**Background**

We are a small robotics firm and build service robots to order for single shops, hotels and warehouses. Customers ask for one machine that drives to a shelf or counter and handles goods with two arms. Their own staff should teach it new jobs by taking its hands and leading them. We need a dual-arm wheeled mobile manipulator, 60 a year.

**Goals**

- Each arm carries 3 kg at full stretch and reaches at least 700 mm from shoulder to fingertips.
- It takes goods up to 90 mm wide from heights between 200 and 1600 mm, with the hand held level.
- It drives at 1.2 m/s or more, crosses door sills of 10 mm, and stands on a 4 degree ramp with both arms out and loaded.
- It works 3.5 hours on a charge at an average of 250 W, from a 48 V battery.
- A person can lead each hand, and open and close it from there.
- It notices people and obstacles on every side.

**Constraints**

- The base takes up no more than 550 by 600 mm of floor. With its arms lowered, the robot never stands taller than 1.7 m, so that it travels upright in a van.
- Mass no more than 80 kg, ready to run.
- Tools mount to ISO 9409-1-31.5-4-M5, since customers bring their own.
- No cable runs outside, where guests or stock could catch it.
- Nothing that carries a load sinks or rolls away when power fails. Staff can free it without drive power.
- An emergency stop can be reached from behind.
- Indoor use, on hard floors.
- Bought and made parts for one robot cost no more than 25,000 euros, and tooling must make sense at this volume.

## Design

**Shelf heights, and 3 kg at arm's length**

The hard case is standing still at a shelf with both arms stretched out. I set the upper arm at 345 mm and the forearm at 200 mm. With the fingers closed, I take the load near the root of the pads, 214 mm beyond the wrist, so it hangs 759 mm from the shoulder.

A fixed torso fails first. With the shoulders at 900 mm, a level hand needs the wrist 700 mm above and below them, and shoulder to wrist is only 545 mm. So the shoulders must travel. A folding torso would do it, but the upper body with arms and loads is about 27 kg. Held 0.4 m off a hip, that is 27 × 9.81 × 0.4 = 106 Nm, which a joint has to hold all day. A vertical lift holds it on a brake. The 1.7 m limit leaves room for a single-stage column, so I don't need a telescope. The carriage travels 668 mm, with the shoulders between 535 and 1203 mm.

A belt would hang the carriage on one strand. I choose a 16 × 10 ball screw, turned directly by a braked 400 W servo through a jaw coupling. If its plastic spider fails, the metal jaws still catch, so the brake goes on holding. The load is 27 × 9.81 = 265 N. The servo's 1.27 Nm gives 2π × 1.27 / 0.010 = 800 N before losses. Two size 15 rails with four blocks take the overturning moment, about 130 Nm. With the blocks 90 mm apart in height, that is roughly 700 N each.

The rails lie on the milled back of a 6063 extrusion. Its back and the rail holes are cut in one clamping, because 16 screws over 900 mm have to meet the rail's pitch.

**Not tipping over on a small base**

About the front casters, 176 mm ahead of the axle, the two loads pull with 6 × 9.81 × 0.742 = 44 Nm. The arms, about 5.6 kg each beyond the shoulder, add 40 Nm. The battery goes to the rear over two 16 mm steel plates. These weigh 8.2 kg together and give 8.2 × 9.81 × 0.356 = 29 Nm back. I estimate that about 80 Nm remains before it tips. A push of 80 / 1.2 = 67 N at shoulder height does it. That is too little among people: missed. The base and its front casters must reach 60 mm further out, for 97 × 9.81 × 0.06 = 57 Nm more. The front bridge, the floor's windows, the skirt and the cover have to be worked out anew for it, since the cover's slope, carried on that far, comes down to the camera. With both arms out to one side, it tips over the line from a front caster to a drive wheel. The longer front moves that line only from 175 to 181 mm off the axle's middle, so this case, with casters set wider, has to be worked out too.

Two 150 mm hub motors drive, and four casters support. On a rigid base a dip would lift a drive wheel off the floor, so each one shares a rocker with a rear caster and can drop 11 mm. The price is rearward support: a free rocker holds the body at its pivot, 88 mm behind the axle, and a locked one at the caster, 190 mm behind. A hydraulic lock, shut without current, therefore holds each rocker whenever the robot stands, reaches or brakes. Swivel casters would trail inward and need room to sweep. Rigid omni wheels of 100 mm can stand far out, and hard floors suit their small rollers.

**Fourteen joints with the cable inside**

The shoulder needs 3 × 9.81 × 0.759 = 22 Nm for the load and about 21 Nm for the arm itself, 43 Nm in all. The elbow needs 17.4 Nm and the wrist 7.2 Nm. The cost aim says few kinds, many times, so three sizes of one module serve all fourteen, rated at 49, 20 and 7.7 Nm. Each has a bought strain-wave unit with its own output bearing, a frameless motor, a friction brake and a driver board. A tube through the middle, 8, 6.5 or 5.8 mm in bore, passes the 4 mm harness. Solid geared servos would be cheaper, but they send the cable outside.

The first axis points 45 degrees forward. The second swings 105 degrees each way, so the upper arm can turn 60 degrees inward past straight ahead. With a sideways first axis that would be 15 degrees, and reaching across the body would be left to the elbow.

Hinge joints are carried on both sides: except at the sixth axis, the module's output drives one cheek, and a ball bearing holds the other. Brackets and forks are milled from 7075. The upper arm's spar is a 6061 tube, 68 mm outside and 63 mm inside. At the joint's 80 Nm peak it sees 80 / 8.1 cm³ = 10 MPa, and below 20 MPa nominal where six countersunk holes weaken it. Three times that at a hole's edge is still below the alloy's fatigue strength, about 95 MPa.

In the wrist, a module set on the sixth axis would stand 50 mm beyond a cross that is already 28.5 mm in half height. I lay it back across the forearm and turn the cross through three 36-tooth gears, which keeps the shell within 44 mm of the middle. At 18 Nm peak a tooth carries 18 / 0.018 = 1000 N. That is about 440 MPa at its root, both ways in the middle gear, so hardening and life are still to be worked out.

The gripper has two parallelograms with 62 mm links, which open 2 × 62 × sin 54° = 100 mm. Its motor sits in the handle that people hold. It gives 2.2 × 40/17 / 2 / 0.062 = 42 N a finger before losses. At a friction of 0.5 that carries 42 N, against the 29 N of 3 kg. That can drop goods, so the controller closes the fingers with the motor's 3.3 Nm peak, for 63 N, before its brake holds. Friction and losses need a test on real goods.

**Skins, cables and the order of building**

At 60 a year I buy no casting dies: frames are milled, turned or laser-cut. The base's big tubs are vacuum-formed ABS. The column has rolled aluminium covers; its collar and cap and the large shells of carriage and arms are injection-moulded ABS. Both arms use the same link shells, so each of those moulds makes 120 a year. Small covers are sintered PA12, since their moulds would not pay. They are drawn with draft where a mould may come later.

A 10 mm trailing cable hangs in an R60 chain inside the column, so it bends at 6 diameters, and its type is good for 5. From a hub board on the carriage, each arm's harness runs from driver to driver to the tool socket.

Modules come first, each on its own. Chassis and column follow, then collar, skirt, battery and cover. Next come slide and carriage, and last the arms from the shoulder outward, the harness threaded joint by joint. For service, two screws at the rear free the base cover, which slides up the column. After eight more screws the rear lidar and the battery lift out.

**Against the brief**

- 3 kg at full stretch: met by calculation for shoulder and elbow, 43 of 49 and 17.4 of 20 Nm. The wrist is to be tested: at 7.2 of 7.7 Nm it has only 7% in hand, before the losses in the sixth axis's gears, and a load 17 mm further out, at the middle of the closed pads, uses that up. The 7.7 Nm are the reducer's limit for the average over a job, so the hand must come back empty: loaded on half its way, it averages 7.7 × ∛0.5 = 6.1 Nm.
- Reach: met, 777 mm with the fingers open and more when they close.
- 200 to 1600 mm, hand level: met except for low goods deep on a board, with at least 440 mm of reach beyond the base's front once that is moved out. The handle hangs 130 mm below the hand's axis, so over a low board the hand has to roll, and one finger must then get under the goods. Where it can't, low goods more than about 110 mm in are missed until the handle, with the motor in it, moves from under the palm.
- 90 mm goods: met, 100 mm.
- 1.2 m/s: met, 1.5 m/s with the arms in. With them out I allow 0.3 m/s.
- 10 mm sill: to be tested; I expect 12 mm.
- 4 degree ramp: to be tested. The slope pulls 97 × 9.81 × sin 4° = 66 N, and I estimate 120 N of grip. The margin against a push is missed until the front is longer and its casters stand wider.
- 3.5 hours at 250 W: met, 875 of 1152 Wh. Aged to 80% it still holds 922 Wh, and is then due for replacement.
- Leading the hands: handle and trigger are there. How lightly the geared joints follow is to be tested.
- Obstacles: two lidars, a depth camera and six paired ultrasonic sensors; to be tested. The deck's rim hides the rear lidar's level view, so two of the sensors look backward.
- Base: met, under 480 by 580 mm with its front 60 mm further out. Height: met, about 1505 mm at the top of the lift.
- Mass: missed. The pieces add up to about 90 kg against 80, and 8 kg of that is the steel that balances the arms. An aluminium floor plate would save 8 kg, but with the present front it takes 8.2 × 9.81 × 0.214 = 17 Nm of the 80 that keep the robot from tipping. So it has to wait for the longer front, where it costs 22 Nm and leaves about 80 + 57 − 22 = 115 against tipping forward. That front adds about 1 kg of plate and skin; will the buyer grant the remaining 3 kg?
- Tool flange: met for tools that centre in its 20 mm recess, once the gripper and its adapter are unscrewed. It has no 40 mm outer rim to centre on, so a turned aluminium disc, not drawn yet, must come in the box, 40 mm across and 8 mm thick. Its spigot sits in the recess, and the tool's screws pass through it, 8 mm longer. The harness ends in a socket glued into the adapter, so it also needs a plug that parts it there.
- No cable outside: met. Behind the palm the gripper's lead would lie open over 12 mm, so a small cover closes that gap.
- Holding without power: every arm joint, the lift and both wheels have brakes. Four buttons on the shoulders, fed by a standby cell, open them. Met for the arms at rest, whose brakes hold 72, 34 and 16 Nm through their reducers. The lift, the wheels and stopping a loaded arm are to be tested.
- Emergency stop: met, on top of the column's cap, about 1.47 m up. On the base's rear edge it would be only 280 mm above the floor, and one would have to stoop for it. On the cap a blow presses down and not toward the outstretched arms, and two posts under the lid take it to the column's head plate.
- Parts cost: not costed. Three module sizes, shared arm shells, formed base skins and the absence of casting dies serve it, but only quotes can show it. Nor is the tooling shown to make sense: of sixteen injection moulds, eight make only 60 pieces a year, and must be priced against forming or sintering.

One more trade-off: the last two wrist axes share their corners. The seventh has its full 70 degrees each way only while the sixth stays within 15.

Not yet in the model below:
- before release: longer front with its casters set wider, aluminium floor plate, gripper handle moved from under the palm, centring disc for tools, harness plug at the flange

design.py (build123d, millimetres) builds the pieces and their assembly, and ends with product, the parts list, where each made piece names the folder of its shop programs. Part 1 of 6:

FILE: design.py
"""The robot faces -y; its left is +x."""
import math
from bisect import bisect
from collections import defaultdict, namedtuple
from contextlib import contextmanager
from functools import cache
from itertools import accumulate, groupby, pairwise
from types import SimpleNamespace

from build123d import *


UP, DOWN, EAST, WEST, NORTH, SOUTH = (0, 0, 1), (0, 0, -1), (1, 0, 0), (-1, 0, 0), (0, 1, 0), (0, -1, 0)
PITCH = {2: 0.4, 2.5: 0.45, 3: 0.5, 4: 0.7, 5: 0.8, 6: 1, 8: 1.25, 10: 1.5, 16: 1.5}
CLEARANCE = {2: 2.4, 2.5: 2.9, 3: 3.4, 4: 4.5, 5: 5.5, 6: 6.6, 8: 9, 10: 11}
LEAD_IN, PILOT_PLAY, GLUED, BEARING_FIT, BACKLASH = 0.3, 0.04, 0.04, 0.01, 0.06  # GLUED: the play for retaining compound
BOND = 0.15  # glue line on plastics
DRAFT, LEAN, SHUT_OFF = 0.6, 1.2, 3  # degrees, on mouldings: plain walls and ribs, sculpted walls, and where steel shuts on steel

# ---- Base. Its outlines are superellipses: half width, half length, centre y, fullness
BASE_W, BASE_L, BASE_Y, BASE_N = 236, 256, 18, 4
FLOOR_Z, FLOOR_T, RIM_T, RIM_W = 22, 12, 12, 14
DECK_TOP, DECK_CREST, DECK_CROWN = 252, 150, 2500  # the deck falls from its crest as a parabola
DECK_W, DECK_L, DECK_Y, DECK_N, DECK_LAP = 170, 212, 2, 3.3, 7
FORMED_WALL, DECK_WALL = 2.5, 2.6
COVER_EDGE, COVER_EDGE_R = [(-250, 154), (-213, 154), (-195, 104), (98, 104), (172, 204), (290, 204)], 20  # y, z of the cover's lower edge
SKIRT_EDGE = [(-250, 162), (0, 162), (130, 212), (290, 212)]  # y, z of the skirt's upper edge
LIDARS, LIDAR_BODY, LIDAR_HIGH, DOME_D, BEZEL_D = {"front": (-183, 233), "rear": (186, 257)}, (60, 38), 86, 42, 53  # y and top of each dome
MOUND = SimpleNamespace(top=213, crown=15, front=28, side=78, rear=84)  # the deck swells round the front dome: its height, the radius of its crown, and how far it runs out each way
STOP_Y, STOP_D = 40, 38  # the stop button, on the column's cap
SONAR_YS, SONAR_Z, SONAR_PAIR, SONAR_D = (-57, 111, 270.5), 69, 21, 16  # the last pair looks rearward, under the lidar's view
EYE_Z, EYE_SIZE, EYE_XS = 131, (112, 20), (-40, 0, 40)  # the depth camera in the skirt
# under the covers
WHEEL_D, WHEEL_W, TRACK, TREAD_R = 150, 34, 380, 15
# Each wheel arm is a rocker, with the drive wheel before its pivot and a rear caster behind it; the body rides on the two pivots and the front casters.
# A lock holds each rocker whenever the robot stands, reaches out, brakes or has no power: it then tips only about its casters.
# With 3 kg in each hand and the lift up, it takes 82 Nm (10 degrees) to tip it forward at full reach, and 104 Nm (12 degrees) rearward with the arms back; facing down 5 degrees, the tyres grip about 120 N for 83 N of slope.
# The rockers are free only while it drives with the arms in, at 1 m/s2 or less: it then has 63 Nm (12 degrees) rearward, and climbs a sill of 12 from a standstill. The lidars slow it to 0.3 m/s before a sill, and stop it before a higher one.
SWING_X, SWING_HALF, SWING_PIVOT, SWING_STOP, SWING_GAP = (151, 169), 13, 88, -42, 17  # the wheel's arm: sides, half height, y of pivot and stop, travel each way at the stop
LOCK = SimpleNamespace(top=190, horn=(10, 37), d=18, long=76, rod=6, stroke=24)  # the rocker lock: the height of its eye over the pivot; its pin on the arm, from the axle; its cylinder
# The casters are rigid, with omni wheels: they need no room to swivel, so they can be large and stand far out, and they never trail inward.
CASTERS, CASTER_D, CASTER_W, CASTER_HIGH, CASTER_TOP = {"front": (115, -176), "rear": (sum(SWING_X) / 2, 190)}, 100, 38, 112, (23, 28, 8)  # the fork's top: half sizes, thickness
CASTER_SCREWS, CASTER_ROOM = [(0, -18), (0, 18)], {"front": (-126, -226), "rear": (134, 240)}  # the inner and outer ends of their windows in the floor
COMPUTER_Y, WEIGHT_T = -140, 16  # two steel plates under the battery balance the outstretched arms
BRIDGES, BRIDGE_Z, BRIDGE_T = {"front": COMPUTER_Y, "rear": 173}, {"front": CASTER_HIGH, "rear": FLOOR_Z + FLOOR_T + 2 * WEIGHT_T}, {"front": 10, "rear": 12}  # the plates over the front casters and under the battery
SPACER_D = 16
STAND_T, STAND_HALF = 2, 28
STANDS = {"front": (72, 12), "rear": (70, 9)}  # half span of each lidar's stand, and the length of its feet
BATTERY, COMPUTER, WHEEL_DRIVER, SAFETY_RELAY, UNIT_LUG = (256, 138, 88), (110, 106, 64), (84, 66), (22.5, 98, 114), 4
CONVERTER_W, STANDBY_W, TERMINAL = 36, 28, 10  # TERMINAL: the tabs behind the main switch and the charge socket
POWER_BOARD, HUB_BOARD, BOARD_HOLE_INSET, BOARD_R, SQUARE_BOARD_T, BOARD_SPACER, VOLTS = (84, 88), (44, 48), 4, 3, 1.6, 6, 48
POWER_PLUGS = {"wheels": (-30, 32), "converter": (-22.5, 32), "main switch": (-12, 36), "stop": (-12, 23), "limits": (-3, 33), "lift": (5, 32), "battery": (19, 32), "carriage": (32, 26), "computer": (-37, 16), "standby": (36, 8)}
HUB_PLUGS = {"trailing": (0, -16.5), "signals": (-7, -17), "head": (0, 4.2), "left arm": (-7.6, 13.6), "right arm": (7.6, 13.6), "left buttons": (-17.8, 6), "right buttons": (18.4, 6)}

# ---- Column
COLUMN_W, COLUMN_D, COLUMN_R, COLUMN_CROWN, COLUMN_FACET = 97, 86, 66, 160, 16  # half sizes, corner and crown radii, angle between them
COLUMN_TOP, CAP_SLOPE, CAP_BEVEL, CAP_WALL, LIP = 1430.5, 10, (14, 19), 3.6, 14
COLUMN_SHEET, SHEET_SINK = 1.5, 1  # the rear cover's screws are let in this deep, so that the carriage and the deck pass over them
SHEET_SCREW = SimpleNamespace(d=2.9, long=9.5, pitch=1.1, head=5.5, rim=0.4, hole=3.4)  # countersunk tapping screw ISO 7050, and its hole in the sheet
SLOT_Y, SLOT_FOOT = (-6, 13), 410
COLLAR_Z, CAP_Z = (208, 345), 1305
FRONT_HEAD = [(SLOT_Y[1], CAP_Z), (6, 1327), (-12, 1343), (-48, 1361), (-90, 1373)]  # y, z of the front cover's upper edge
FRONT_FOOT = [(SLOT_Y[1], COLLAR_Z[1]), (6, 320), (-12, 301), (-48, 281), (-90, 266)]
# the lift
LIFT_RANGE = (-484, 184)  # at the bottom the carriage stays about 25 from the slot's end, so that no finger is sheared there (ISO 13854)
FOOT_X, FOOT_Y, FOOT_Z = (-76, 76), (-74, 90), (FLOOR_Z + FLOOR_T, 56)
SPINE_W, SPINE_Y, SPINE_TOP, SPINE_WALL, SPINE_BACK, HEAD_T, HEAD_REAR = 55, (-70, -26.5), 1340, 4.5, 8.5, 12, 62
RAIL_X, RAIL_Z, RAIL_PITCH, RAIL_WIDE, RAIL_HIGH, BLOCK_HOLES = 42, (375, 1335), 60, 15, 12.5, 26
SPINE_STOCK, RAIL_RIB = 0.5, (4, 2.5)  # the spine's back is milled in one clamping; the left rail lies against a rib of this width and height, and the blocks set the right one
SLIDE_W, SLIDE_Y, SLIDE_HALF, BLOCK_Z = 152, (-2.5, 9.5), 75, 45
# Where the slide passes a slot, a wedge above it and one below part the seal's lips; the cables run through the upper one
WEDGE_X, WEDGE_PEGS, WEDGE_LONG, DUCT_WAY, DUCT_Z = (77, 99), (82, 94), 15, 7, (75, 89)
CABLE_HOLE, CHAIN_Y, CHAIN_D, CHAIN_R, LOOP_DROP = (-40, 50), 59, 16, 60, 400  # the trailing cable hangs from the head plate in an R60 chain, whose loop stays 86 below its hanger at the lowest lift
TRAILING_D, TRAILING_BEND = 10, 40  # a continuous-flex chain cable in TPE, rated for 5 million double strokes at a radius of 5 d; where it lies still it bends at 4 d
HARNESS_D, HARNESS_BEND, COAX_D, PHASE_D = 4, 8, 1.2, 1.3  # an arm's harness: ETFE cores of 0.2 mm2 (0.95), four for each rail to the elbow and two in the wrist, a CAN pair and the release line (0.8 each) and a micro-coax, loose in a braid, so that each bends by itself
SCREW_Y, SCREW_D, SCREW_LEAD = 38, 16, 10
DRIVE_Z, DRIVE_HALF, DRIVE_FLANGE = (200, 274), 32, (50, 12)
SUPPORT = SimpleNamespace(side=44, flange=10, pilot=36, pilot_long=17, journal=36, end=15)  # fixed bearing unit FK12, and the screw's end for it
COUPLING_D, COUPLING_Z, SERVO_SHAFT = 30, (13, 48), (14, 30)  # heights from the servo's flange

# ---- Carriage and yoke
SHOULDER = (197, -159, 1019)  # centre of the left J2
SPLAY = 45  # each J1 axis points this far forward
CHEEK_FACE, CHEEK_X, CHEEK_REAR = 180, 188, (40, 12)  # the cheek's slanted face from the column's axis; half width; where its side turns in, and by how many degrees
CHEEK_WALL, CHEEK_EDGE, CARRIAGE_WALL, CARRIAGE_SPLIT, CARRIAGE_Z = 3, 14, 2.5, -12, (918, 1120)
CHEEK_TUCK = (965, 150, (-140, -60))  # the side tucks under: from this height, on this radius; it fades out toward the nose between these y
WAIST = (66, 18)  # the front draws in between the cheeks: half width, depth
# The corners of the side view: y, z, radius
NOSE, TAIL = [(-167, 1117, 68), (-167, 920, 52)], [(30, 919, 200), (138, 936, 62)]
CARRIAGE_SIDE = [*NOSE, (CARRIAGE_SPLIT, CARRIAGE_Z[0], 0), *TAIL, (138, 1084, 80), (121, 1118, 12), (CARRIAGE_SPLIT, CARRIAGE_Z[1], 0)]
CHEEK_SIDE = [*NOSE, (30, 917.5, 200), TAIL[1], (138, 1108, 90), (-128, 1315, 90), (-346.5, 1315, 25.5), (-346.5, 1263, 25.5), (-146, 1258, 70), (12, 1120, 17)]
CHEEK_SEAM = [(60, -190), (110, -58), (131, -28), (128, 160)]  # x, y: where the cheek meets the carriage,
STRUT_SEAM = [(76, -360), *CHEEK_SEAM[2:]]  # and where it meets the strut's inner half
STRUT_OUTER, STRUT_BLEND, STRUT_ROOT = (154, 8.6), (1082, 1185), 1137  # the strut's outer face: x at y = 0 and its degrees of toe-in; the heights between which the cheek flows into it; the height of the crotch
STRUT_INNER, STRUT_EDGE = [(73.5, -380, 0), (73.5, -284, 80), (122, -22, 150), (119, 180, 0)], 4.5
STRUT_SCREWS, STRUT_LANE = [(-272, 1296), (-160, 1294), (5, 1188), (72, 1136)], [(20, 1145), (-135, 1272), (-290, 1280)]  # y, z of its screws and of its cables
PANEL_Y, PANEL_Z, PANEL_R, PANEL_DEEP, PANEL_BEVEL, PANEL_T, PANEL_LEDGE = (-149, 19), (948, 1093), (40, 54), 6, 9, 2, 4.5
MOUNT_T, MOUNT_RECESS, MOUNT_HALF, MOUNT_X = 7, 4, 55, (125, 150)
STANDOFFS = {"collar": 10, "cap": 18, "carriage": 40}  # hexagon pillars M4 between the frame and these covers
TILT_AT, TILT, TILT_RANGE, HEAD_HALF, PIVOT_R = (0, -320, 1289), 27, (0, 60), 73, 26
HEAD_ROWS = [(-27, -36, 36, -10, 10, 3), (-21, -46, 46, -20, 20, 3), (-8, -52, 52, -27, 28, 3.5), (12, -56, 56, -29, 31, 3.8), (28, -61, 61, -28, 26, 3.9), (41, -63, 63, -26, 19.5, 3.9)]
PILL_Y, PILL_SIZE, BUTTON_ZS, BUTTON_D = -5, (104, 28), (39, -31), 19
FACE_SIZE, FACE_DROP, LENSES = (116, 38), -3.5, [(-46, 5, 11), (46, 5, 11), (0, -10, 12)]  # lenses: across, up, diameter

# ---- Arms. In each link X runs along the arm and Z is the hinge's axis; the elbow folds toward -Y
NECK, UPPER_ARM, FOREARM, FLANGE_X = 74, 345, 200, 57
UPPER_SEAM, FORE_SEAM = 221, 81
POSE = {"right": (-35, 90, -68, -104, 125, -2, -15), "left": (28, 79, 44, -98, 49, -23, -1)}
RANGES = {side: [(-170, 170), (-105, 105), (turn - 170, turn + 170), (-135, 0), (-80, 260), (-90, 90), (-70, 70)] for side, turn in (("right", -90), ("left", 90))}
SHELL, THIN_SHELL, SHELL_GAP, SHELL_SCREW = 2, 1.6, 0.5, 2.5
DRUM_R, DRUM_HALF, DRUM_SEAM, HUB_R, HUB_X, SHOULDER_THROAT = 43, 32.5, -11, 54, (-77, -71.4), 48
ELBOW_R, ELBOW_HALF, ELBOW_THROAT = 36, 31, 38.5
POST_CORES = (37, 26)  # how deep the two posts in the elbow are cored
SCOOP = [(-112, -60, 0), (-46, -4.5, 18), (9.5, -60, 0)]  # the forearm folds into it; it runs out along the drum
WRIST_HALF, WRIST_THROAT = 28.5, -36
# the shoulder's neck and its hollow: x, half sizes along Y and Z, fullness
NECK_ROWS = [(-72, 47, 47, 2), (-69.5, 39.5, 39.5, 2), (-65, 34.5, 34.8, 2.2), (-57, 32.3, 32.5, 2.5), (-46, 32.5, 32.3, 2.9), (-33, 34.8, 32.2, 3.8), (-17, 38.6, 32.2, 5)]
NECK_HOLLOW = [(-66.3, 29.9, 29.9, 2.5), (-57, 30.05, 30.05, 2.5), (-46, 30.3, 30.2, 2.9), (-33, 32.5, 30.4, 3.8), (-15, 36.3, 30.6, 5)]
# rows: x, y0, y1, z0, z1, fullness
UPPER_ROWS = [(-43, -43, 43, -47.5, 47.5, 6.3), (10, -43, 43, -47.5, 47.5, 6), (60, -42, 42, -46.5, 46.5, 3.5), (110, -40, 40, -43, 43, 2.4), (170, -38, 38, -39.5, 39.5, 2.1),
              (UPPER_SEAM - SHELL_GAP, -36.5, 36.5, -37.5, 37.5, 2.1)]
ELBOW_ROWS = [(UPPER_SEAM - UPPER_ARM, -36.5, 36.5, -37.5, 37.5, 2.1), (-95, -34.5, 36, -36.7, 36.7, 2.3), (-72, -33, 35.5, -35, 35, 2.7), (-54, -31, 35.5, -32, 32, 4.2),
              (-40, -30, 35.3, -30.7, 30.7, 6), (-14, -28, 32, -30.5, 30.5, 8)]
FORE_ROWS = [(-37, -37, 37, -41, 41, 4.8), (8, -35.5, 35.5, -41, 41, 4.6), (38, -27, 33, -40.5, 40.5, 4.2), (52, -28, 32.5, -40, 40, 3.7), (66, -30, 32, -37, 37, 2.7),
             (FORE_SEAM - SHELL_GAP, -31.5, 31.5, -32.5, 32.5, 2)]
WRIST_ROWS = [(FORE_SEAM - FOREARM, -31.5, 31.5, -32.5, 32.5, 2), (-105, -31, 31, -34.5, 37.5, 2.4), (-90, -30.9, 30.9, -37, 41.8, 3.6), (-72, -31, 31, -39.5, 43, 5),
              (-42, -29.2, 29.2, -40.3, 44, 5.4), (-14, -24.8, 24.8, -40.3, 43.7, 8), (24, -24, 24, -39.5, 43.4, 9)]
# the covers of the tool fork: x, half height, y of the rim and of the crown, fullness
CAP_ROWS = [(-24, 24, 27.5, 34.3, 5), (6, 23.5, 27.5, 34.3, 5), (24, 16.6, 27.5, 34.3, 6), (36, 16.8, 26, 34.3, 6), (49, 24, 20, 34.3, 4), (FLANGE_X, 26.5, 17, 34.3, 3.6)]
# the frames inside the shells
IDLER = SimpleNamespace(bore=12, outside=21, wide=5, flange=23, flange_t=1.1, shoulder=14.4)  # ball bearing F6801
CROSS_BEARING = SimpleNamespace(bore=17, outside=26, wide=5, flange=28, flange_t=1.1, shoulder=19.5)  # ball bearing F6803, under the cross gear: 1060 N at peak torque against 1570
GEAR_BEARING = SimpleNamespace(bore=12, outside=28, wide=8, lip=0.8, shoulder=15)  # ball bearing 6001, in the idler gear: 2000 N at peak torque against 2400
IDLER_SEAT, CROSS_SEAT, GEAR_SEAT = (b.outside - BEARING_FIT for b in (IDLER, CROSS_BEARING, GEAR_BEARING))
IDLER_FLOAT = 0.3  # a hinge's far bearing slides this far on its pin, and is bonded where the output bearing sets it
CHEEK_PIN_POSITION = 0.015  # the zone for the two dowel holes between a fork and its cheek, which each piece has reamed in one set-up
J2_FACE, J4_FACE, J6_FACE, J7_FACE = 38, 33, 33.5, 28.5  # each output's face from the arm's middle
J5_FACE, J6_AT = 96, -72
SPAR_D, SPAR_BORE, SPAR_START = 68, 63, 63
# The upper cheek alone holds the three gears' centres, within 0.02; their teeth are lapped as a set on it after hardening, and the two meshes leave 0.13 degrees
WRIST_GEAR = SimpleNamespace(module=1, teeth=36, z=(33, 39), backlash=0.01, fit=0.01)  # backlash: taken off each tooth; fit: the play of J6's two pilots
TIP_CHAMFER = 1  # on top of the cross gear's teeth, where the wrist's shell curves down round them
TOOL_D, TOOL_T, TOOL_CHEEK, CAP_R, CAP_TOP, CAP_SHELL = 56, 8.5, 36, 21, 35.1, 1.2
TOOL_RECESS, TOOL_LANE = (20, 4), (5, 4.6)  # the harness crosses the flange in a lane of this width and depth in its front face, out of the wrist shell's reach
# An adapter stays on the flange. The gripper slides over it, plugs itself in, and is held by three screws from the sides
ADAPTER = SimpleNamespace(d=45, long=7.5, pilot=3, wall=3.5, screw_x=4.5, screws=(0, 90, 180), plug=12, window=8.5)

# ---- Joint modules, from the output's face (z = 0) rearward
# rated: the least of the reducer's greatest average torque and what the motor gives through it. The brake holds 1.5 to 2.1 times that, and slips below the reducer's peak
# With 3 kg at full reach, J1 and J2 carry 43 Nm, J3 and J4 17.4, and the wrist 7.2. With standard wrist reducers of 330 g in place of the ultra-light ones, J2 would carry 44.5
LARGE = SimpleNamespace(name="Large", size=20, ratio=160, kind="full-length", od=72, length=70, circle=64, screw=4, bolts=(30, 90, 150, 210, 270, 330), flange=46, flange_t=8, flange_circle=36,
                        nose=2, ring_end=22, spline_end=32, cup=51, stator=56, bore=36, shaft=15, bearing=21, shaft_bore=11, seal=(14, 20), tube=10, tube_bore=8, board="Large", tie=55,
                        rated=49, peak=80, speed=150, watts=200, motor_torque=0.41, brake_torque=0.45, gear_limits=(49, 92))
MEDIUM = SimpleNamespace(name="Medium", size=17, ratio=120, kind="short", od=62, length=57, circle=54, screw=3, bolts=LARGE.bolts, flange=39, flange_t=8.5, flange_circle=30,
                         nose=2.5, ring_end=13, spline_end=21, cup=43, stator=48, bore=29, shaft=12, bearing=18, shaft_bore=9, seal=(10, 14), tube=8, tube_bore=6.5, board="Large", tie=40,
                         rated=20, peak=37, speed=180, watts=120, motor_torque=0.23, brake_torque=0.28, gear_limits=(27, 37))
SMALL = SimpleNamespace(name="Small", size=14, ratio=100, kind="ultra-light series, short", od=50, length=50, circle=44, screw=3, bolts=(30, 150, 210, 330), flange=31, flange_t=7, flange_circle=24,
                        nose=2, ring_end=10, spline_end=17, cup=35, stator=38, bore=25, shaft=10, bearing=15, shaft_bore=7.8, seal=(9, 13), tube=7, tube_bore=5.8, board="Small", tie=35,
                        rated=7.7, peak=18, speed=220, watts=50, motor_torque=0.13, brake_torque=0.16, gear_limits=(7.7, 19))
BRAKE_HOUSING, SPIGOT, SPIGOT_PLAY, BEARING_W, NOTCH = 18, 2, 0.1, 4, (9, 6)
WEB, HUB_END, HUB_WALL = 1, 3.2, 1.5  # each rotor bearing sits in a hub that stands out of its web, into the stator or the brake
SEAL_SEAT, SEAL_W = 0.3, 3  # the shaft seal in the flexspline's boss, which keeps the grease out of the hollow shaft and off the brake
OUTPUT_PIN = SimpleNamespace(d=3, long=8, proud=4, press=0.01, play=0.02, end_room=0.5)  # the dowel (m6) that clocks an output: pressed into the driven piece, and a slip fit in the reducer's flange
BRAKE_Z, DISC_Z, CODE_HUB_Z, OUTPUT_RING_Z, BOARD_Z, BOARD_T = (WEB, 10.5), (7.6, 9.2), (9.5, 10.5), (10.8, 11.8), 13, 1.2  # from the joint between the two housings
CODE_T, CODE_RIM = 0.3, 1.2  # the motor's optical code wheel: its sheet, and its rim beyond the track
TUBE_END, GUIDE_Z, GUIDE_FLARE = 13.2, (12, 15.1), 1.7  # the cable tube's rear end runs in a guide, whose flared mouth keeps the harness off the board's edge
GUIDE_PRESS, GUIDE_PLAY = 0.14, 0.06  # the guide's interference in the board, more than a drilled hole scatters; its play on the tube once it is squeezed in
LEAD_ANGLE, LEAD_WAY, PHASE_ANGLES = 240, 5, {"U": 155, "V": 212, "W": 272}  # the channel for the stator's leads, and their pads on the driver board
# magnet: the output ring's diameter; hall, track: the radii of its two sensors and of the code wheel's
# inlet, outlet: the middles of the harness's two sockets; contacts: how many in each carry the 48 V, and as many again the return, with one core each and 2.5 A at most
DRIVER_BOARDS = {"Large": SimpleNamespace(d=47, hole=11.6, circle=41, magnet=20, hall=8.3, track=16, inlet=(12.6, 0), outlet=(-2.7, 15.6), contacts=4),
                 "Small": SimpleNamespace(d=37, hole=8.4, circle=31.5, magnet=17, hall=6.7, track=12, inlet=(9.5, 0), outlet=(-2, 13), contacts=2)}
BOARD_ANGLES = (60, 180, 300)
BOARD_ROOM, HARNESS_OVER = 2, 3.7  # the recess in the plate behind a module, and the harness's height over the board where it bends

# ---- Gripper, from the wrist's centre
PALM_X, PALM_W, PALM_Z, PALM_FLOOR, PALM_ROOF = (80, 142), 37, (-22, 2), -18.5, -3.3
PALM_ROOT, PALM_BELLY, PALM_NOSE, PALM_EDGES = 24, (104, 40), 19, (3, 4)  # its half width at the flange; x and radius of its widest place; its front corners; its lower and upper edge
PALM_WALL, PALM_MOUTH, PALM_PILLAR = 2.6, 118, (5, 3.4)  # the links come out ahead of this x, on each side of a pillar
FINGER_Z, FINGER_LONG, FINGER_LINK, OPEN, LINK_HALF, PIN, PIN_BUSH = -8.5, 64, 62, 54, (4.5, 5), 4, 5.5  # OPEN: the links' angle as drawn
SHANK, SHANK_X, SHANK_BLEND, LINK_POST = (5.5, 7.6), (13, 51), 10, (26, 4, 9)  # a link's waist: its section, where it is sunk, its run into the eyes; x, diameter and top of the post on it
CRANK_AT, LINK_AT = (114, 16), (132, 6)
GRIP_MODULE, GRIP_TEETH, PINION_TEETH, PINION_Y = 0.8, 40, 17, 2
PAD_T, PAD_X, PLATE_T, FINGER_RIM, FINGER_GROOVE = 1.5, 10, 5, 2, (3.5, 2)  # a groove of this width and depth sets off the rim of the finger's plate
PAD_SIDE = [(PAD_X, 19, 1), (40, 15, 90), (FINGER_LONG, 7.5, 8)]  # x, half width, radius
FINGER_RECESS, FINGER_EYE, FLANGE_GROOVE = (19, 38, 11), 46, 1  # in a finger's back: from, to, width, and the small hole there; the groove where the gripper meets the tool flange
POST_ROWS = [(PALM_Z[1], 117, 138, 28), (30, 118, 138, 28), (50, 119, 139, 29), (56, 118, 142, 39), (82, 121, 147, 40), (88, 124, 145, 36)]  # z, rear x, front x, half width
HANDLE_ROWS = [(PALM_Z[0], 81, 120, 15), (-50, 77, 116, 15), (-85, 67, 113, 15.2), (-118, 59, 104, 14), (-130, 59, 96, 12)]


# ======== Sculpted bodies

def slope(degrees):
    return math.tan(math.radians(degrees))


def section(x, y0, y1, low, high, n, rake):
    """Half an outline across X at x, from the height low to its crown. n: 2 an ellipse, 6 nearly square. Its sides lean in, and its crown lies rake degrees further along X."""
    y, half, tall, turns = (y0 + y1) / 2, (y1 - y0) / 2, high - low, [k * math.pi / 400 for k in range(401)]
    lean, ahead, rise = slope(LEAN) * abs(tall), slope(rake) * abs(tall), [math.sin(t) ** (2 / n) if 0 < k < 400 else 0 for k, t in enumerate(turns)]
    fine = [Vector(x + ahead * r, y + (half - lean * r) * math.copysign(abs(math.cos(t)) ** (2 / n), math.cos(t)), low + tall * r) for t, r in zip(turns, rise)]
    run = [0, *accumulate((b - a).length for a, b in zip(fine, fine[1:]))]
    spots = [(bisect(run, s := run[-1] * k / 14) - 1, s) for k in range(1, 14)]
    points = [fine[0], *(fine[i] + (fine[i + 1] - fine[i]) * ((s - run[i]) / (run[i + 1] - run[i])) for i, s in spots), fine[-1]]
    ways = [Vector(way * ahead, -lean, way * tall).normalized() * (run[-1] / 14) for way in (1, -1)]
    return Wire([Edge.make_spline(points, ways, parameters=list(range(15)), scale=False), Edge.make_line(points[-1], points[0])])


def even(rows, count, span=5):
    """Rows at even steps, on curves that pass through the given ones and never overshoot them. The first span columns are lengths."""
    steps = [math.dist(a[:span], b[:span]) for a, b in zip(rows, rows[1:])]
    rates = [[(v - u) / h for u, v in zip(a, b)] for a, b, h in zip(rows, rows[1:], steps)]
    slopes = [rates[0], *([2 * p * q / (p + q) if p * q > 0 else 0 for p, q in zip(a, b)] for a, b in zip(rates, rates[1:])), rates[-1]]
    out = []
    for i in range(count):
        s, k = i * sum(steps) / (count - 1), 0
        while k < len(steps) - 1 and s > steps[k]:
            s, k = s - steps[k], k + 1
        t, h = s / steps[k], steps[k]
        out.append([(1 + 2 * t) * (1 - t) ** 2 * a + t * (1 - t) ** 2 * h * p + t * t * (3 - 2 * t) * b + t * t * (t - 1) * h * q for a, b, p, q in zip(rows[k], rows[k + 1], slopes[k], slopes[k + 1])])
    return out


def barrel(row, depth):
    """Rows that round an end off about Z, from its tip inward."""
    x, y0, y1, z0, z1, n = row
    y = (y0 + y1) / 2
    return [(x + depth * (1 - math.sqrt(1 - f * f)), y + (y0 - y) * f, y + (y1 - y) * f, z0 * (1 - 0.2 * (1 - f) ** 2), z1 * (1 - 0.2 * (1 - f) ** 2), n) for f in (0.12, 0.25, 0.4, 0.55, 0.7, 0.82, 0.92, 0.98, 1)]


def hull(rows, side, wall=0, start=None, end=None, count=22, plane=Plane.XY):
    """The upper (side 1) or lower half of a smooth solid along X through rows; it reaches a little past z = 0. With wall: the room inside it, which runs past open ends.
    start, end: the radius of a barrel that closes that end, or 0 for a flat wall."""
    if wall:
        rate = lambda k, i: (rows[min(k + 1, len(rows) - 1)][i] - rows[max(k - 1, 0)][i]) / (rows[min(k + 1, len(rows) - 1)][0] - rows[max(k - 1, 0)][0])
        rows = [(r[0], *(r[i] + wall * math.hypot(1, rate(k, i)) * (1 if i % 2 else -1) for i in range(1, 5)), r[5]) for k, r in enumerate(rows)]
        rows = [(rows[0][0] + (-3 if start is None else wall), *rows[0][1:]), *rows[1:-1], (rows[-1][0] - (-3 if end is None else wall), *rows[-1][1:])]
    rows = even([*(barrel(rows[0], start - wall) if start else rows[:1]), *rows[1:-1], *(barrel(rows[-1], wall - end)[::-1] if end else rows[-1:])], count)
    first, last = (SHUT_OFF if wall and closed is None else DRAFT for closed in (start, end))
    rake = lambda x: first - (first + last) * (x - rows[0][0]) / (rows[-1][0] - rows[0][0])
    return Solid.make_loft([plane * section(x, y0, y1, -side * (1 if wall else 0.5), z1 if side > 0 else z0, n, rake(x)) for x, y0, y1, z0, z1, n in rows])


def oval(w, l, y, n, count=56):
    """Points round a superellipse, evenly spread."""
    turns = [k * math.tau / 1440 for k in range(1441)]
    fine = [(w * math.copysign(abs(math.sin(t)) ** (2 / n), math.sin(t)), y + l * math.copysign(abs(math.cos(t)) ** (2 / n), math.cos(t))) for t in turns]
    run = [0, *accumulate(math.dist(a, b) for a, b in zip(fine, fine[1:]))]
    spots = [(bisect(run, s := run[-1] * k / count) - 1, s) for k in range(count)]
    return [tuple(a + (b - a) * (s - run[i]) / (run[i + 1] - run[i]) for a, b in zip(fine[i], fine[i + 1])) for i, s in spots]


def ring(points):
    return Wire([Edge.make_spline([Vector(p) for p in points], periodic=True, parameters=list(range(len(points) + 1)))])


def deck_z(y):
    return DECK_TOP - (y - DECK_CREST) ** 2 / DECK_CROWN


def tub(rows, count, wall=0, open_top=False, round_it=56, swell=lambda x, y, z: z):
    """A solid through rings (half width, half length, z, centre y, fullness, share of the deck's fall). With wall: that much inside, and open below."""
    rows, rings = even(rows, count, 3), []
    grid = [[Vector(x, y, swell(x, y, z + fall * (deck_z(y) - DECK_TOP))) for x, y in oval(w, l, centre, n, round_it)] for w, l, z, centre, n, fall in rows]
    for i, points in enumerate(grid):
        below, above = grid[max(i - 1, 0)], grid[min(i + 1, count - 1)]
        inward = [(points[(k + 1) % len(points)] - points[k - 1]).cross(above[k] - below[k]).normalized() for k in range(len(points))]
        moved = [p + n * wall for p, n in zip(points, inward)]
        z = rows[i][2] + (1 if i and open_top else -1) * wall
        rings.append(ring([(p.X, p.Y, z) for p in moved] if i in (0, count - 1) else moved))
    return Solid.make_loft(rings)


def base_outline(inset=0, z=0):
    return Face(ring([(x, y, z) for x, y in oval(BASE_W - inset, BASE_L - inset, BASE_Y, BASE_N)]))


def deck_outline(inset=0, z=0):
    return Face(ring([(x, y, z) for x, y in oval(DECK_W - inset, DECK_L - inset, DECK_Y, DECK_N)]))


def column_corners(inset=0):
    """The corners and radii of the column's front half, from right to left."""
    facet = math.radians(COLUMN_FACET)
    apex = COLUMN_D - COLUMN_CROWN + (COLUMN_CROWN - inset) / math.cos(facet)
    side = (COLUMN_W - inset, (COLUMN_W - inset) * math.tan(facet) - apex)
    return [(-side[0], side[1], COLUMN_R - inset), (0, -apex, COLUMN_CROWN - inset), (*side, COLUMN_R - inset)]


def outline(corners):
    """A face through corners (x, y, radius); the radius may be left off."""
    points, edges, ends = [Vector(*c[:2]) for c in corners], [], []
    for k, corner in enumerate(corners):
        p, r = points[k], corner[2] if len(corner) > 2 else 0
        a, b = (points[k - 1] - p).normalized(), (points[(k + 1) % len(points)] - p).normalized()
        half = math.radians(a.get_angle(b)) / 2
        ends.append((p + a * (r / math.tan(half)), p + b * (r / math.tan(half))))
        if r:
            edges.append(Edge.make_three_point_arc(ends[-1][0], p + (a + b).normalized() * (r / math.sin(half) - r), ends[-1][1]))
    edges += [Edge.make_line(ends[k - 1][1], ends[k][0]) for k in range(len(ends)) if (ends[k - 1][1] - ends[k][0]).length > 1e-6]
    face = Face(Wire(edges))
    return face if face.normal_at().Z > 0 else -face


def column_plan(inset=0):
    front = column_corners(inset)
    return front + [(-x, -y, r) for x, y, r in front]


def column_outline(inset=0):
    return outline(column_plan(inset))


def drawn_in(corners, by):
    """The corners of an outline that lies so far inside this one."""
    points, out = [Vector(*c[:2]) for c in corners], []
    way = math.copysign(1, sum(points[k - 1].cross(p).Z for k, p in enumerate(points)))
    for k, (p, corner) in enumerate(zip(points, corners)):
        a, b = ((v - u).normalized().rotate(Axis.Z, 90 * way) for u, v in ((points[k - 1], p), (p, points[(k + 1) % len(points)])))
        q, r = p + (a + b) * (by / (1 + a.dot(b))), sum(corner[2:])
        out.append((q.X, q.Y, r and r - by * math.copysign(1, a.cross(b).Z * way)))
    return out


def tapered(corners, low, high, plane=Plane.XY, angle=DRAFT, true_at=None):
    """A prism with draft: it narrows from low to high, and has the corners' size at true_at, or else at low."""
    inset = lambda z: slope(angle) * (z - (low if true_at is None else true_at)) * math.copysign(1, high - low)
    return Solid.make_loft([plane.offset(z) * outline(drawn_in(corners, inset(z))).outer_wire() for z in (low, high)], ruled=True)


def boss(d, low, high, plane=Plane.XY, at=(0, 0), angle=DRAFT):
    """A round boss or hole with draft: d across at low, and wider toward high."""
    return Solid.make_cone(d / 2, d / 2 + slope(angle) * abs(high - low), abs(high - low), Plane(plane.from_local_coords((*at, low)), plane.x_dir, plane.z_dir * math.copysign(1, high - low)))


def frame(x, y, r=0):
    return [(x[0], y[0], r), (x[1], y[0], r), (x[1], y[1], r), (x[0], y[1], r)]


def prism(face, low, high, plane=Plane.XY):
    """A face of the XY plane, laid on plane and drawn out from low to high along its normal."""
    return Solid.extrude(plane.offset(low) * face, plane.z_dir * (high - low))


def box(x, y, z):
    return Solid.make_box(x[1] - x[0], y[1] - y[0], z[1] - z[0], Plane((x[0], y[0], z[0])))


def rod(d, low, high, plane=Plane.XY, at=(0, 0)):
    return Solid.make_cylinder(d / 2, high - low, Plane(plane.from_local_coords((*at, low)), plane.x_dir, plane.z_dir))


def turned(profile, plane=Plane.XY):
    """A solid of revolution about the plane's normal, through corners (radius, height)."""
    return plane * Solid.revolve(Plane.XZ * outline(profile), 360, Axis.Z)


def oblong(x, y, r):
    return outline(frame(x, y, r))


def disc(d, at=(0, 0)):
    return Face(Wire.make_circle(d / 2, Plane((*at, 0))))


def stadium(long, wide):
    return oblong((-long / 2, long / 2), (-wide / 2, wide / 2), wide / 2)


def blend(*faces, r=0):
    """Faces run together, with the inside corners rounded as a cutter of radius r leaves them."""
    face = faces[0].fuse(*faces[1:]).clean().faces()[0]
    hollow = [v for v in face.vertices() if sum(face.is_inside(Vector(v) + Vector(0.05, 0).rotate(Axis.Z, 7 + a)) for a in range(0, 360, 10)) > 20] if r else []
    return face.fillet_2d(r, hollow) if hollow else face


def lever(d0, a, d1, b):
    """Two circles and the tangents between them."""
    a, b = Vector(a), Vector(b)
    along, lean = (b - a).normalized(), math.degrees(math.acos((d0 - d1) / 2 / (b - a).length))
    p, q = along.rotate(Axis.Z, lean), along.rotate(Axis.Z, -lean)
    return Face(Wire([Edge.make_three_point_arc(a + p * d0 / 2, a - along * d0 / 2, a + q * d0 / 2), Edge.make_line(a + q * d0 / 2, b + q * d1 / 2),
                      Edge.make_three_point_arc(b + q * d1 / 2, b + along * d1 / 2, b + p * d1 / 2), Edge.make_line(b + p * d1 / 2, a + p * d0 / 2)]))


def sleeve(outside, inside, low, high, plane=Plane.XY):
    return turned([(inside / 2, low), (outside / 2, low), (outside / 2, high), (inside / 2, high)], plane)


def polar(d, angle):
    return d / 2 * math.cos(math.radians(angle)), d / 2 * math.sin(math.radians(angle))


def corners(x, y):
    return [(i * x, j * y) for i in (-1, 1) for j in (-1, 1)]


def gear_outline(module, teeth, backlash=BACKLASH):
    """Involute teeth of 20 degrees, the first on +X."""
    pitch, edges, alpha = module * teeth / 2, [], math.radians(20)
    base, root, tip = pitch * math.cos(alpha), pitch - 1.25 * module, pitch + module
    involute = lambda r: math.tan(a := math.acos(min(base / r, 1))) - a
    half = lambda r: math.degrees((math.pi * module / 2 - backlash) / (2 * pitch) + involute(pitch) - involute(r))
    start = max(base, root)
    for k in range(teeth):
        at = lambda r, way, turn=0: polar(2 * r, (k + turn) * 360 / teeth + way * half(r))
        for way in (-1, 1):
            edges.append(Edge.make_three_point_arc(at(start, way), at((start + tip) / 2, way), at(tip, way)))
            edges += [Edge.make_line(at(root, way), at(start, way))] * (start > root)
        edges += [Edge.make_line(at(tip, -1), at(tip, 1)), Edge.make_line(at(root, 1), at(root, -1, 1))]
    face = Face(Wire(edges))
    return face if face.normal_at().Z > 0 else -face


# ======== Holes. kind: plain, sunk (for a countersunk screw of that size), let-in (countersunk in sheet), tapped, reamed, seat (milled to size, with a lead-in), or pointed and run-out (ending in the drill's point)

Bore = namedtuple("Bore", "at along d depth kind blind", defaults=("plain", False))
HOLES = {}


def bores(points, plane, d, depth, kind="plain", blind=False):
    """Holes that start on a plane and run against its normal; kind "clear" is a plain hole for a screw of size d."""
    return [Bore(tuple(plane.from_local_coords(p)), tuple(-plane.z_dir), CLEARANCE[d] if kind == "clear" else d, depth, "plain" if kind == "clear" else kind, blind) for p in points]


def cutter(bore):
    r, deep = bore.d / 2, bore.depth
    if bore.kind == "sunk":
        head, r = 1.12 * bore.d, CLEARANCE[bore.d] / 2
        side = [(head, 0), (r, head - r), (r, deep)]
    elif bore.kind == "let-in":
        side = [(r + SHEET_SINK, 0), (r, SHEET_SINK), (r, deep)]
    elif bore.kind == "tapped" and bore.blind:
        core = r - PITCH[bore.d] / 2
        side = [(r, 0), (r, deep), (core, deep), (core, deep + 2.5 * PITCH[bore.d])]
    elif bore.kind in ("seat", "reamed"):
        side = [(r + LEAD_IN, 0), (r, LEAD_IN), (r, deep)]
    elif bore.kind == "pointed":
        side = [(r, 0), (r, deep), (r / 2, deep + 0.3 * r)]
    elif bore.kind == "run-out":
        side = [(r, 0), (r, deep), (r / 10, deep + r / 3)]
    else:
        side = [(r, 0), (r, deep)]
    return turned([(0, 0), *side, (0, side[-1][1])], Plane(bore.at, z_dir=bore.along))


def cut(*tools):
    add([t for tool in tools for t in tool.solids()], mode=Mode.SUBTRACT)


def drill(holes):
    for kind in (True, False):
        if some := [cutter(b) for b in holes if (b.kind == "seat") == kind]:
            cut(*some)


def level(z, way=1):
    """The plane at height z, seen from above (1) or below (-1), on which x keeps its meaning from above, while y is reversed from below."""
    return Plane((0, 0, z), x_dir=EAST, z_dir=(0, 0, way))


def from_above(points, z, *hole, **more):
    return bores(points, level(z), *hole, **more)


def from_below(points, z, *hole, **more):
    return bores([(x, -y) for x, y in points], level(z, -1), *hole, **more)


def from_rear(points, y, *hole, **more):
    return bores([(x, -z) for x, z in points], Plane((0, y, 0), x_dir=EAST, z_dir=NORTH), *hole, **more)


def from_front(points, y, *hole, **more):
    return bores(points, Plane.XZ.offset(-y), *hole, **more)


def from_east(points, x, *hole, **more):
    return bores(points, Plane.YZ.offset(x), *hole, **more)

def from_west(points, x, *hole, **more):
    return bores([(y, -z) for y, z in points], Plane((x, 0, 0), x_dir=NORTH, z_dir=WEST), *hole, **more)


def of_kind(name, kind, d=None):
    return [b for b in HOLES[name] if b.kind == kind and d in (None, b.d)]


def solid(*shapes, holes=()):
    """A bought part's outside."""
    with BuildPart() as part:
        add(list(shapes))
        drill(holes)
    return part.part


def screw(kind, d, length):
    """ISO 4762 ("Cap"), ISO 10642 ("Sunk") or ISO 7380 ("Button") with its socket; "Tapping" is a pan head for plastics."""
    key = {2: 1.5, 2.5: 2, 3: 2.5, 4: 3, 5: 4, 6: 5, 8: 6}.get(d, 1.5) * (1 if kind == "Cap" else 0.8)
    cap = {2: 3.8, 2.5: 4.5, 3: 5.5, 4: 7, 5: 8.5, 6: 10, 8: 13}.get(d, 1.9 * d) / 2
    head = {"Cap": [(d / 2, 0), (cap, 0), (cap, d)], "Sunk": [(d / 2, -0.62 * d), (1.12 * d, 0)], "Button": [(d / 2, 0), (0.95 * d, 0), (0.87 * d, 0.22 * d), (0.4 * d, 0.55 * d)],
            "Tapping": [(d / 2, 0), (0.95 * d, 0), (0.95 * d, 0.45 * d), (0.64 * d, 0.8 * d)]}[kind]
    top = head[-1][1]
    with BuildPart() as part:
        add(turned([(0, -length), (0.4 * d, -length), (d / 2, 0.1 * d - length), *head, (0, top)]))
        cut(prism(outline([polar(key / math.cos(math.pi / 6), 60 * k) for k in range(6)]), top - 0.4 * d, top))
    return part.part


def sheet_screw():
    """ISO 7050, with its recess; z = 0 is the sheet's face."""
    r, head, seat = SHEET_SCREW.d / 2, SHEET_SCREW.head / 2, SHEET_SCREW.hole / 2 + SHEET_SINK
    top = head - seat + SHEET_SCREW.rim
    tip = top - SHEET_SCREW.long
    with BuildPart() as part:
        add(turned([(0, tip), (0.8 * r, tip), (r, tip + 0.2 * r), (r, r - seat), (head, head - seat), (head, top), (0, top)]))
        cut(prism(outline([polar(head / 2, 60 * k) for k in range(6)]), top - r, top))
    return part.part


def set_screw(d, length):
    """ISO 4026."""
    return solid(turned([(0, -length), (0.3 * d, -length), (d / 2, 0.2 * d - length), (d / 2, 0), (0, 0)]) - prism(outline([polar(0.58 * d, 60 * k) for k in range(6)]), -0.6 * d, 0))


def insert(d, length):
    """Knurled brass, set into plastics with heat."""
    return solid(sleeve(d + 1, d, -length, 0))


def ring_nut(d):
    """Slotted, for a switch or sensor in a panel."""
    return solid(sleeve(d + 4, d, -3, 0) - box((-d, d), (-1, 1), (-3, -2)))


def dowel(d, length):
    """ISO 2338."""
    return solid(turned([(0, 0), (d / 2 - 0.2, 0), (d / 2, 0.2), (d / 2, length - 0.2), (d / 2 - 0.2, length), (0, length)]))


def raceway(bore, outside, wide, play=0):
    r = (bore + 0.4 * (outside - bore)) / 2 + play
    return [(r, 0), (r, wide / 2 - 0.7), (r + 0.7, wide / 2), (r, wide / 2 + 0.7), (r, wide)]


def inner_ring(bore, outside, wide):
    return solid(turned([(bore / 2, 0), *raceway(bore, outside, wide), (bore / 2, wide)]))


def outer_ring(bore, outside, wide, flange=0):
    return solid(turned([(outside / 2, 0), *raceway(bore, outside, wide, 0.05), (outside / 2, wide)]), *([sleeve(flange, outside - 1, 0, IDLER.flange_t)] if flange else []))


def standoff(length):
    """Hexagon pillar M4, 7 across flats; its stud points to -z."""
    return solid(prism(outline([polar(8, 60 * k) for k in range(6)]), 0, length), rod(4, -6, 0), holes=HOLES[f"Standoff M4x{length}"])


for length in STANDOFFS.values():
    HOLES[f"Standoff M4x{length}"] = from_above([(0, 0)], length, 4, 7.5, "tapped")


# ======== Mouldings, and the small sintered covers, which are drawn to be moulded later. outside: the body; beyond: all that lies past its rim; room: its hollow; ribs: what stands in the hollow; lips: what stands past the rim;
# windows: what is open toward the outside; notches: what is open toward the hollow; pockets: what is open to one side, with the way that it opens

Moulding = namedtuple("Moulding", "outside beyond room ribs lips windows notches pockets", defaults=(None, (), (), (), (), ()))
RIB, FAR = 1.4, 2000


def less(shape, *tools):
    for tool in tools:
        shape = Part(shape.solids()) - tool
    return shape


def common(shape, other):
    return Part((shape & other).solids())


def joined(*shapes):
    return Part() + [s for shape in shapes for s in shape.solids()]


def behind(side=1, plane=Plane.XY):
    """All that lies on the other side of a plane."""
    return prism(oblong((-FAR, FAR), (-FAR, FAR), 0), *sorted((0, -side * FAR)), plane)


def slide_shank(half, face, end, plane):
    """The room beyond a face that is moulded from the side."""
    return tapered(frame((-half, half), (-half, half)), face, end, plane, -SHUT_OFF)


def moulded(m, holes=()):
    """The body, hollowed round its ribs and bosses and cut back to its rim; then lips, openings and drilled holes."""
    with BuildPart() as part:
        add(m.outside)
        if m.room:
            cut(less(m.room, *m.ribs))
        cut(m.beyond)
        for lip in m.lips:
            add(lip)
        for opening in (*m.windows, *m.notches, *(pocket for pocket, _ in m.pockets)):
            cut(opening)
        drill(holes)
    return part.part


# ======== Joint modules

def split_z(m):
    return m.length - BRAKE_HOUSING


def bolt_points(m):
    return [polar(m.circle, a) for a in m.bolts]


def tie_z(m):
    """Where the heads of the screws bear that hold a module together."""
    return m.nose + m.screw + 0.2


def harness_groove(m):
    return rod(NOTCH[0], 0, m.length, at=(m.od / 2, 0))


def lead_channel(m):
    """From the stator's end turns through the brake housing's web, and past the brake and the board."""
    return rod(LEAD_WAY, split_z(m) - 5, m.length, at=polar(m.stator + 1, LEAD_ANGLE))


def web_recess(m, z):
    return sleeve(m.stator, m.bearing + 2 * HUB_WALL, z + WEB, z + HUB_END)


def flange_points(m):
    return [polar(m.flange_circle, a) for a in LARGE.bolts]


def board_points(m):
    return [polar(DRIVER_BOARDS[m.board].circle, a) for a in BOARD_ANGLES]


def spline_pilot(m):
    return m.cup + 2


def output_holes(m, seat, thick, recess, fillet=0):
    """Holes of a piece that bolts to a module's output. seat: the output's face, with the module on the side of its normal. fillet: what of one stands behind the dowel."""
    return (bores(flange_points(m), Plane(seat.origin - seat.z_dir * thick, seat.x_dir, -seat.z_dir), m.screw, thick, "sunk")
            + bores([(0, 0)], seat.offset(recess), m.flange + PILOT_PLAY, recess, "seat", True) + bores([polar(m.flange_circle, 180)], seat, OUTPUT_PIN.d - OUTPUT_PIN.press, thick + fillet, "reamed"))


def housing_holes(m, seat, thick, kind="sunk"):
    """Holes of a plate that carries a module by its rear face."""
    return bores(bolt_points(m), seat.offset(m.length + thick), m.screw, thick, kind)


def housing_pilot(m, seat):
    r, z = (m.stator - PILOT_PLAY) / 2, m.length
    return turned([(0, z), (0, z - 1), (r - LEAD_IN, z - 1), (r, z - 1 + LEAD_IN), (r, z)], seat)


for m in (LARGE, MEDIUM, SMALL):
    HOLES[f"{m.name} bearing ring"] = from_below(bolt_points(m), tie_z(m), m.screw, m.ring_end, "clear")
    HOLES[f"{m.name} output flange"] = from_below(flange_points(m), 0, m.screw, m.flange_t, "tapped") + from_below([polar(m.flange_circle, 180)], 0, OUTPUT_PIN.d + OUTPUT_PIN.play, OUTPUT_PIN.proud + OUTPUT_PIN.end_room)
    HOLES[f"{m.name} motor housing"] = from_above(bolt_points(m), split_z(m), m.screw, split_z(m) - m.spline_end, "clear")
    HOLES[f"{m.name} brake housing"] = (from_above(bolt_points(m), m.length, m.screw, BRAKE_HOUSING, "tapped")
                                        + from_above(board_points(m), split_z(m) + BRAKE_Z[0], 2, SPIGOT + BRAKE_Z[0], "tapped"))


def motor_housing_profile(m):
    """The outside from front to rear, and the inside from rear to front."""
    c, front, z0, z1, pilot, r, seat, stator = LEAD_IN, m.spline_end - SPIGOT, m.spline_end, split_z(m), (spline_pilot(m) - PILOT_PLAY) / 2, m.od / 2, (m.bearing - BEARING_FIT) / 2, m.stator / 2
    return ([(pilot - c, front), (pilot, front + c), (pilot, z0), (r - c, z0), (r, z0 + c), (r, z1 - c), (r - c, z1)],
            [(stator + c, z1), (stator, z1 - c), (stator, z0 + 3), (seat + c, z0 + 3), (seat, z0 + 3 - c), (seat, z0 + 3 - BEARING_W), (seat - 1, z0 + 3 - BEARING_W), (seat - 1, front)])


def brake_housing_profile(m):
    c, z0, z1, pilot, r, seat, room = LEAD_IN, split_z(m), m.length, (m.stator - SPIGOT_PLAY) / 2, m.od / 2, m.bearing / 2 + 0.01, m.stator / 2
    front, floor = z0 - SPIGOT, z0 - SPIGOT + BEARING_W + 0.4
    return ([(pilot - c, front), (pilot, front + c), (pilot, z0), (r - c, z0), (r, z0 + c), (r, z1 - c), (r - c, z1)],
            [(room + c, z1), (room, z1 - c), (room, z0 + HUB_END), (seat - 1.2, z0 + HUB_END), (seat - 1.2, floor), (seat, floor), (seat, front + c), (seat + c, front)])


def rotor_shaft_profile(m):
    """Its nose, ahead of the wave generator, is the round land for the seal."""
    c, r, z0, z1, z2, z3 = LEAD_IN, (m.shaft + BEARING_FIT) / 2, m.ring_end + 1, m.spline_end + 3, split_z(m) - SPIGOT, split_z(m) + CODE_HUB_Z[1]
    land, nose = m.seal[0] / 2, m.flange_t + 2 * SEAL_SEAT
    return ([(land - c, nose), (land, nose + c), (land, z0), (r, z0 + r - land), (r, z1), (r + 1, z1), (r + 1, z1 + 0.6), (r + 2, z1 + 0.6), (r + 2, z1 + 1.5), (r + 1, z1 + 1.5),
             (r + 1, z2 - c), (r + 1 - c, z2), (r, z2), (r, z3 - c), (r - c, z3)], [(m.shaft_bore / 2, z3), (m.shaft_bore / 2, nose)])


def cable_tube_profile(m):
    c, r, z0, z1, bore = LEAD_IN, m.tube / 2, m.flange_t - 4, split_z(m) + TUBE_END, m.tube_bore / 2
    return [(r + 1.5, z0), (r + 1.5, z0 + 1), (r, z0 + 1), (r, z1 - c), (r - c, z1)], [(bore, z1), (bore, z0 + 0.8), (bore + 0.8, z0)]


def cable_guide_profile(m):
    """From the joint between the housings. The inside begins with the flare, a quarter circle."""
    (z0, z1), top, lip = GUIDE_Z, BOARD_Z + BOARD_T, GUIDE_Z[1] - GUIDE_FLARE
    r, seat, bore = (DRIVER_BOARDS[m.board].hole + GUIDE_PRESS) / 2, (m.tube + GUIDE_PRESS + GUIDE_PLAY) / 2, m.tube_bore / 2
    return ([(r - 0.2, z0), (r, z0 + 0.2), (r, top), (r + 0.6, top), (r + 0.6, z1)], [(bore + GUIDE_FLARE, z1), (bore, lip), (seat, lip), (seat, z0)])


def shaft_flat(m):
    """The flats for the wave generator and the brake: their distance from the axis, the end of the first and the start of the second."""
    return m.shaft / 2 - 0.4, m.spline_end - SPIGOT, split_z(m) + HUB_END


def flat_key(m, z):
    """What a hub with a D bore has over the shaft's flat."""
    return box((shaft_flat(m)[0] + GLUED / 2, m.shaft / 2 + 1), (-4, 4), z)


def make_motor_housing(m):
    with BuildPart() as part:
        add(turned(sum(motor_housing_profile(m), [])))
        cut(web_recess(m, m.spline_end))
        cut(harness_groove(m), lead_channel(m))
        drill(HOLES[f"{m.name} motor housing"])
    return part.part


def make_brake_housing(m):
    with BuildPart() as part:
        add(turned(sum(brake_housing_profile(m), [])))
        cut(box((m.stator / 2 - 2, m.od), (-NOTCH[0] / 2, NOTCH[0] / 2), (m.length - NOTCH[1], m.length)))  # the harness comes in here
        cut(web_recess(m, split_z(m)))
        cut(harness_groove(m), lead_channel(m))
        drill(HOLES[f"{m.name} brake housing"])
    return part.part


def make_rotor_shaft(m):
    flat, end, start = shaft_flat(m)
    with BuildPart() as part:
        add(turned(sum(rotor_shaft_profile(m), [])))
        cut(*(box((flat, m.shaft), (-m.shaft, m.shaft), z) for z in ((0, end), (start, m.length))))
    return part.part


def make_cable_tube(m):
    with BuildPart() as part:
        add(turned(sum(cable_tube_profile(m), [])))
    return part.part


def make_cable_guide(m):
    outside, (_, throat, *rest) = cable_guide_profile(m)
    with BuildPart() as part:
        add(turned([*outside, (throat[0], GUIDE_Z[1], GUIDE_FLARE), throat, *rest]))
    return part.part


def make_driver_board(size):
    b = DRIVER_BOARDS[size]
    with BuildPart() as part:
        with BuildSketch():
            Circle(b.d / 2)
            Circle(b.hole / 2, mode=Mode.SUBTRACT)
            with Locations(*(polar(b.circle, a) for a in BOARD_ANGLES)):
                Circle(1.1, mode=Mode.SUBTRACT)
        extrude(amount=BOARD_T)
    return part.part


def make_bearing_ring(m):
    """The crossed-roller bearing's outer ring."""
    race, mid = m.flange / 2 + 0.05, (m.nose + m.flange_t) / 2
    with BuildPart() as part:
        add(turned([(race, m.nose), (m.od / 2, m.nose), (m.od / 2, m.ring_end), (m.cup / 2 + 1, m.ring_end), (m.cup / 2 + 1, m.flange_t), (race, m.flange_t), (race, mid + 1.6), (race + 1.6, mid), (race, mid - 1.6)]))
        cut(*(rod(1.9 * m.screw, m.nose, tie_z(m), at=p) for p in bolt_points(m)))
        drill(HOLES[f"{m.name} bearing ring"])
    return part.part


def make_output_flange(m):
    r, mid, floor, bore = m.flange / 2, (m.nose + m.flange_t) / 2, m.flange_t - 3, (m.tube + GLUED) / 2
    return solid(turned([(m.flange_circle / 2 - m.screw, 0), (r - LEAD_IN, 0), (r, LEAD_IN), (r, mid - 1.6), (r + 1.6, mid), (r, mid + 1.6), (r, m.flange_t), (bore, m.flange_t), (bore, floor),
                         (m.tube / 2 + 2, floor)]), holes=HOLES[f"{m.name} output flange"])


def make_flexspline(m):
    r, z0, z1, seat, floor = m.cup / 2, m.flange_t, m.spline_end - SPIGOT - 0.3, m.seal[1] / 2, m.flange_t + SEAL_SEAT
    return solid(turned([(m.tube / 2 + 1, z0), (seat + 3, z0), (seat + 3, z0 + 0.5), (r, z0 + 0.5), (r, z1), (r - 0.6, z1), (r - 0.6, z0 + 1.1), (seat + 3, z0 + 1.1), (seat + 3, floor + SEAL_W),
                         (seat, floor + SEAL_W), (seat, floor), (m.tube / 2 + 1, floor)]))


def make_shaft_seal(m):
    """Its lip faces the grease, and is drawn into the shaft."""
    land, seat = m.seal[0] / 2, m.seal[1] / 2 + 0.03
    return solid(turned([(land + 0.4, 0), (seat, 0), (seat, SEAL_W), (seat - 0.7, SEAL_W), (seat - 0.7, 0.8), (land + 0.9, 0.8), (land + 0.6, 2.6), (land - 0.15, 2.2)]))


def make_circular_spline(m):
    z, pilot = m.spline_end, spline_pilot(m) / 2
    return solid(turned([(m.cup / 2 + 0.1, m.ring_end), (m.od / 2, m.ring_end), (m.od / 2, z), (pilot + 1.3, z), (pilot + 1.3, z - 0.8), (pilot, z - 0.8), (pilot, z - SPIGOT - 0.1), (m.cup / 2 + 0.1, z - SPIGOT - 0.1)]),
                 holes=[b._replace(at=(*b.at[:2], z), depth=z - m.ring_end) for b in HOLES[f"{m.name} motor housing"]])


def make_wave_generator(m):
    z = m.ring_end + 1, m.spline_end - SPIGOT - 0.5
    return solid(sleeve(m.cup - 1.4, m.shaft + GLUED, *z), flat_key(m, z))


def make_stator(m):
    z0, z1 = m.spline_end + WEB + 0.5, split_z(m) - SPIGOT - 0.5
    return solid(sleeve(m.stator - 0.04, m.bore, z0 + 2, z1 - 1.5), sleeve(m.stator - 4, m.bore + 2, z0, z1))


def make_rotor(m):
    return solid(sleeve(m.bore - 1, m.shaft + 2.04, m.spline_end + 4.5, split_z(m) - SPIGOT - 1.5))


def make_brake(m):
    """Coil, springs, armature and end plate, with three posts for the driver board."""
    z, b = split_z(m), DRIVER_BOARDS[m.board]
    with BuildPart() as part:
        add(sleeve(b.d, m.bearing + 2 * HUB_WALL + 0.4, z + BRAKE_Z[0], z + BRAKE_Z[1]))
        add([rod(4.4, z + BRAKE_Z[1], z + BOARD_Z, at=p) for p in board_points(m)])
        cut(rod(b.circle - 5, z + DISC_Z[0] - 0.1, z + DISC_Z[1] + 0.1), rod(m.shaft + 11, z + DISC_Z[1], z + BRAKE_Z[1]))
        drill(from_above(board_points(m), z + BOARD_Z, 2, BOARD_Z, "clear"))
    return part.part


def make_brake_disc(m):
    """The lined disc, which floats on its hub; drawn as one"""
    z0, z1 = (split_z(m) + z for z in DISC_Z)
    hub = split_z(m) + HUB_END + 0.4, z1
    return solid(sleeve(DRIVER_BOARDS[m.board].circle - 5.2, m.shaft + GLUED, z0, z1), sleeve(m.shaft + 5, m.shaft + GLUED, *hub), flat_key(m, hub))


def make_code_wheel(m):
    """Read by light, so that the output's ring is the only magnet at the board. It is dished round that ring."""
    b, (z0, z1), z2, bore = DRIVER_BOARDS[m.board], (split_z(m) + z for z in CODE_HUB_Z), split_z(m) + OUTPUT_RING_Z[0], (m.shaft + GLUED) / 2
    step, rim = b.magnet / 2 + 0.4, b.track + CODE_RIM
    return solid(turned([(bore, z0), (bore + 1.5, z0), (bore + 1.5, z1 - CODE_T), (step + CODE_T, z1 - CODE_T), (step + CODE_T, z2), (rim, z2), (rim, z2 + CODE_T), (step, z2 + CODE_T), (step, z1), (bore, z1)]))


def make_output_ring(m):
    return solid(sleeve(DRIVER_BOARDS[m.board].magnet, m.tube + GLUED, *(split_z(m) + z for z in OUTPUT_RING_Z)))


def make_o_ring(m):
    return solid(Solid.make_torus(spline_pilot(m) / 2 + 0.5, 0.5))


def make_wave_washer(m):
    return solid(sleeve(m.bearing - 0.2, m.bearing - 2.4, 0, 0.4))


# ======== Arm frames

def seat(at, toward, x_dir):
    """A module's place: its output's centre, the way to its rear, and the side of its cable notch."""
    return Plane(at, x_dir=x_dir, z_dir=toward)


# for each joint: its module, its place in the link before it, and its output's place in the link that it turns
J1 = LARGE, seat((-NECK, 0, 0), WEST, SOUTH), seat((-NECK, 0, 0), WEST, DOWN)
J2 = LARGE, seat((0, 0, J2_FACE), DOWN, WEST), seat((0, 0, J2_FACE), DOWN, EAST)
J3 = MEDIUM, seat((UPPER_SEAM, 0, 0), WEST, UP), seat((UPPER_SEAM - UPPER_ARM, 0, 0), WEST, DOWN)
J4 = MEDIUM, seat((0, 0, J4_FACE), DOWN, WEST), seat((0, 0, J4_FACE), DOWN, EAST)
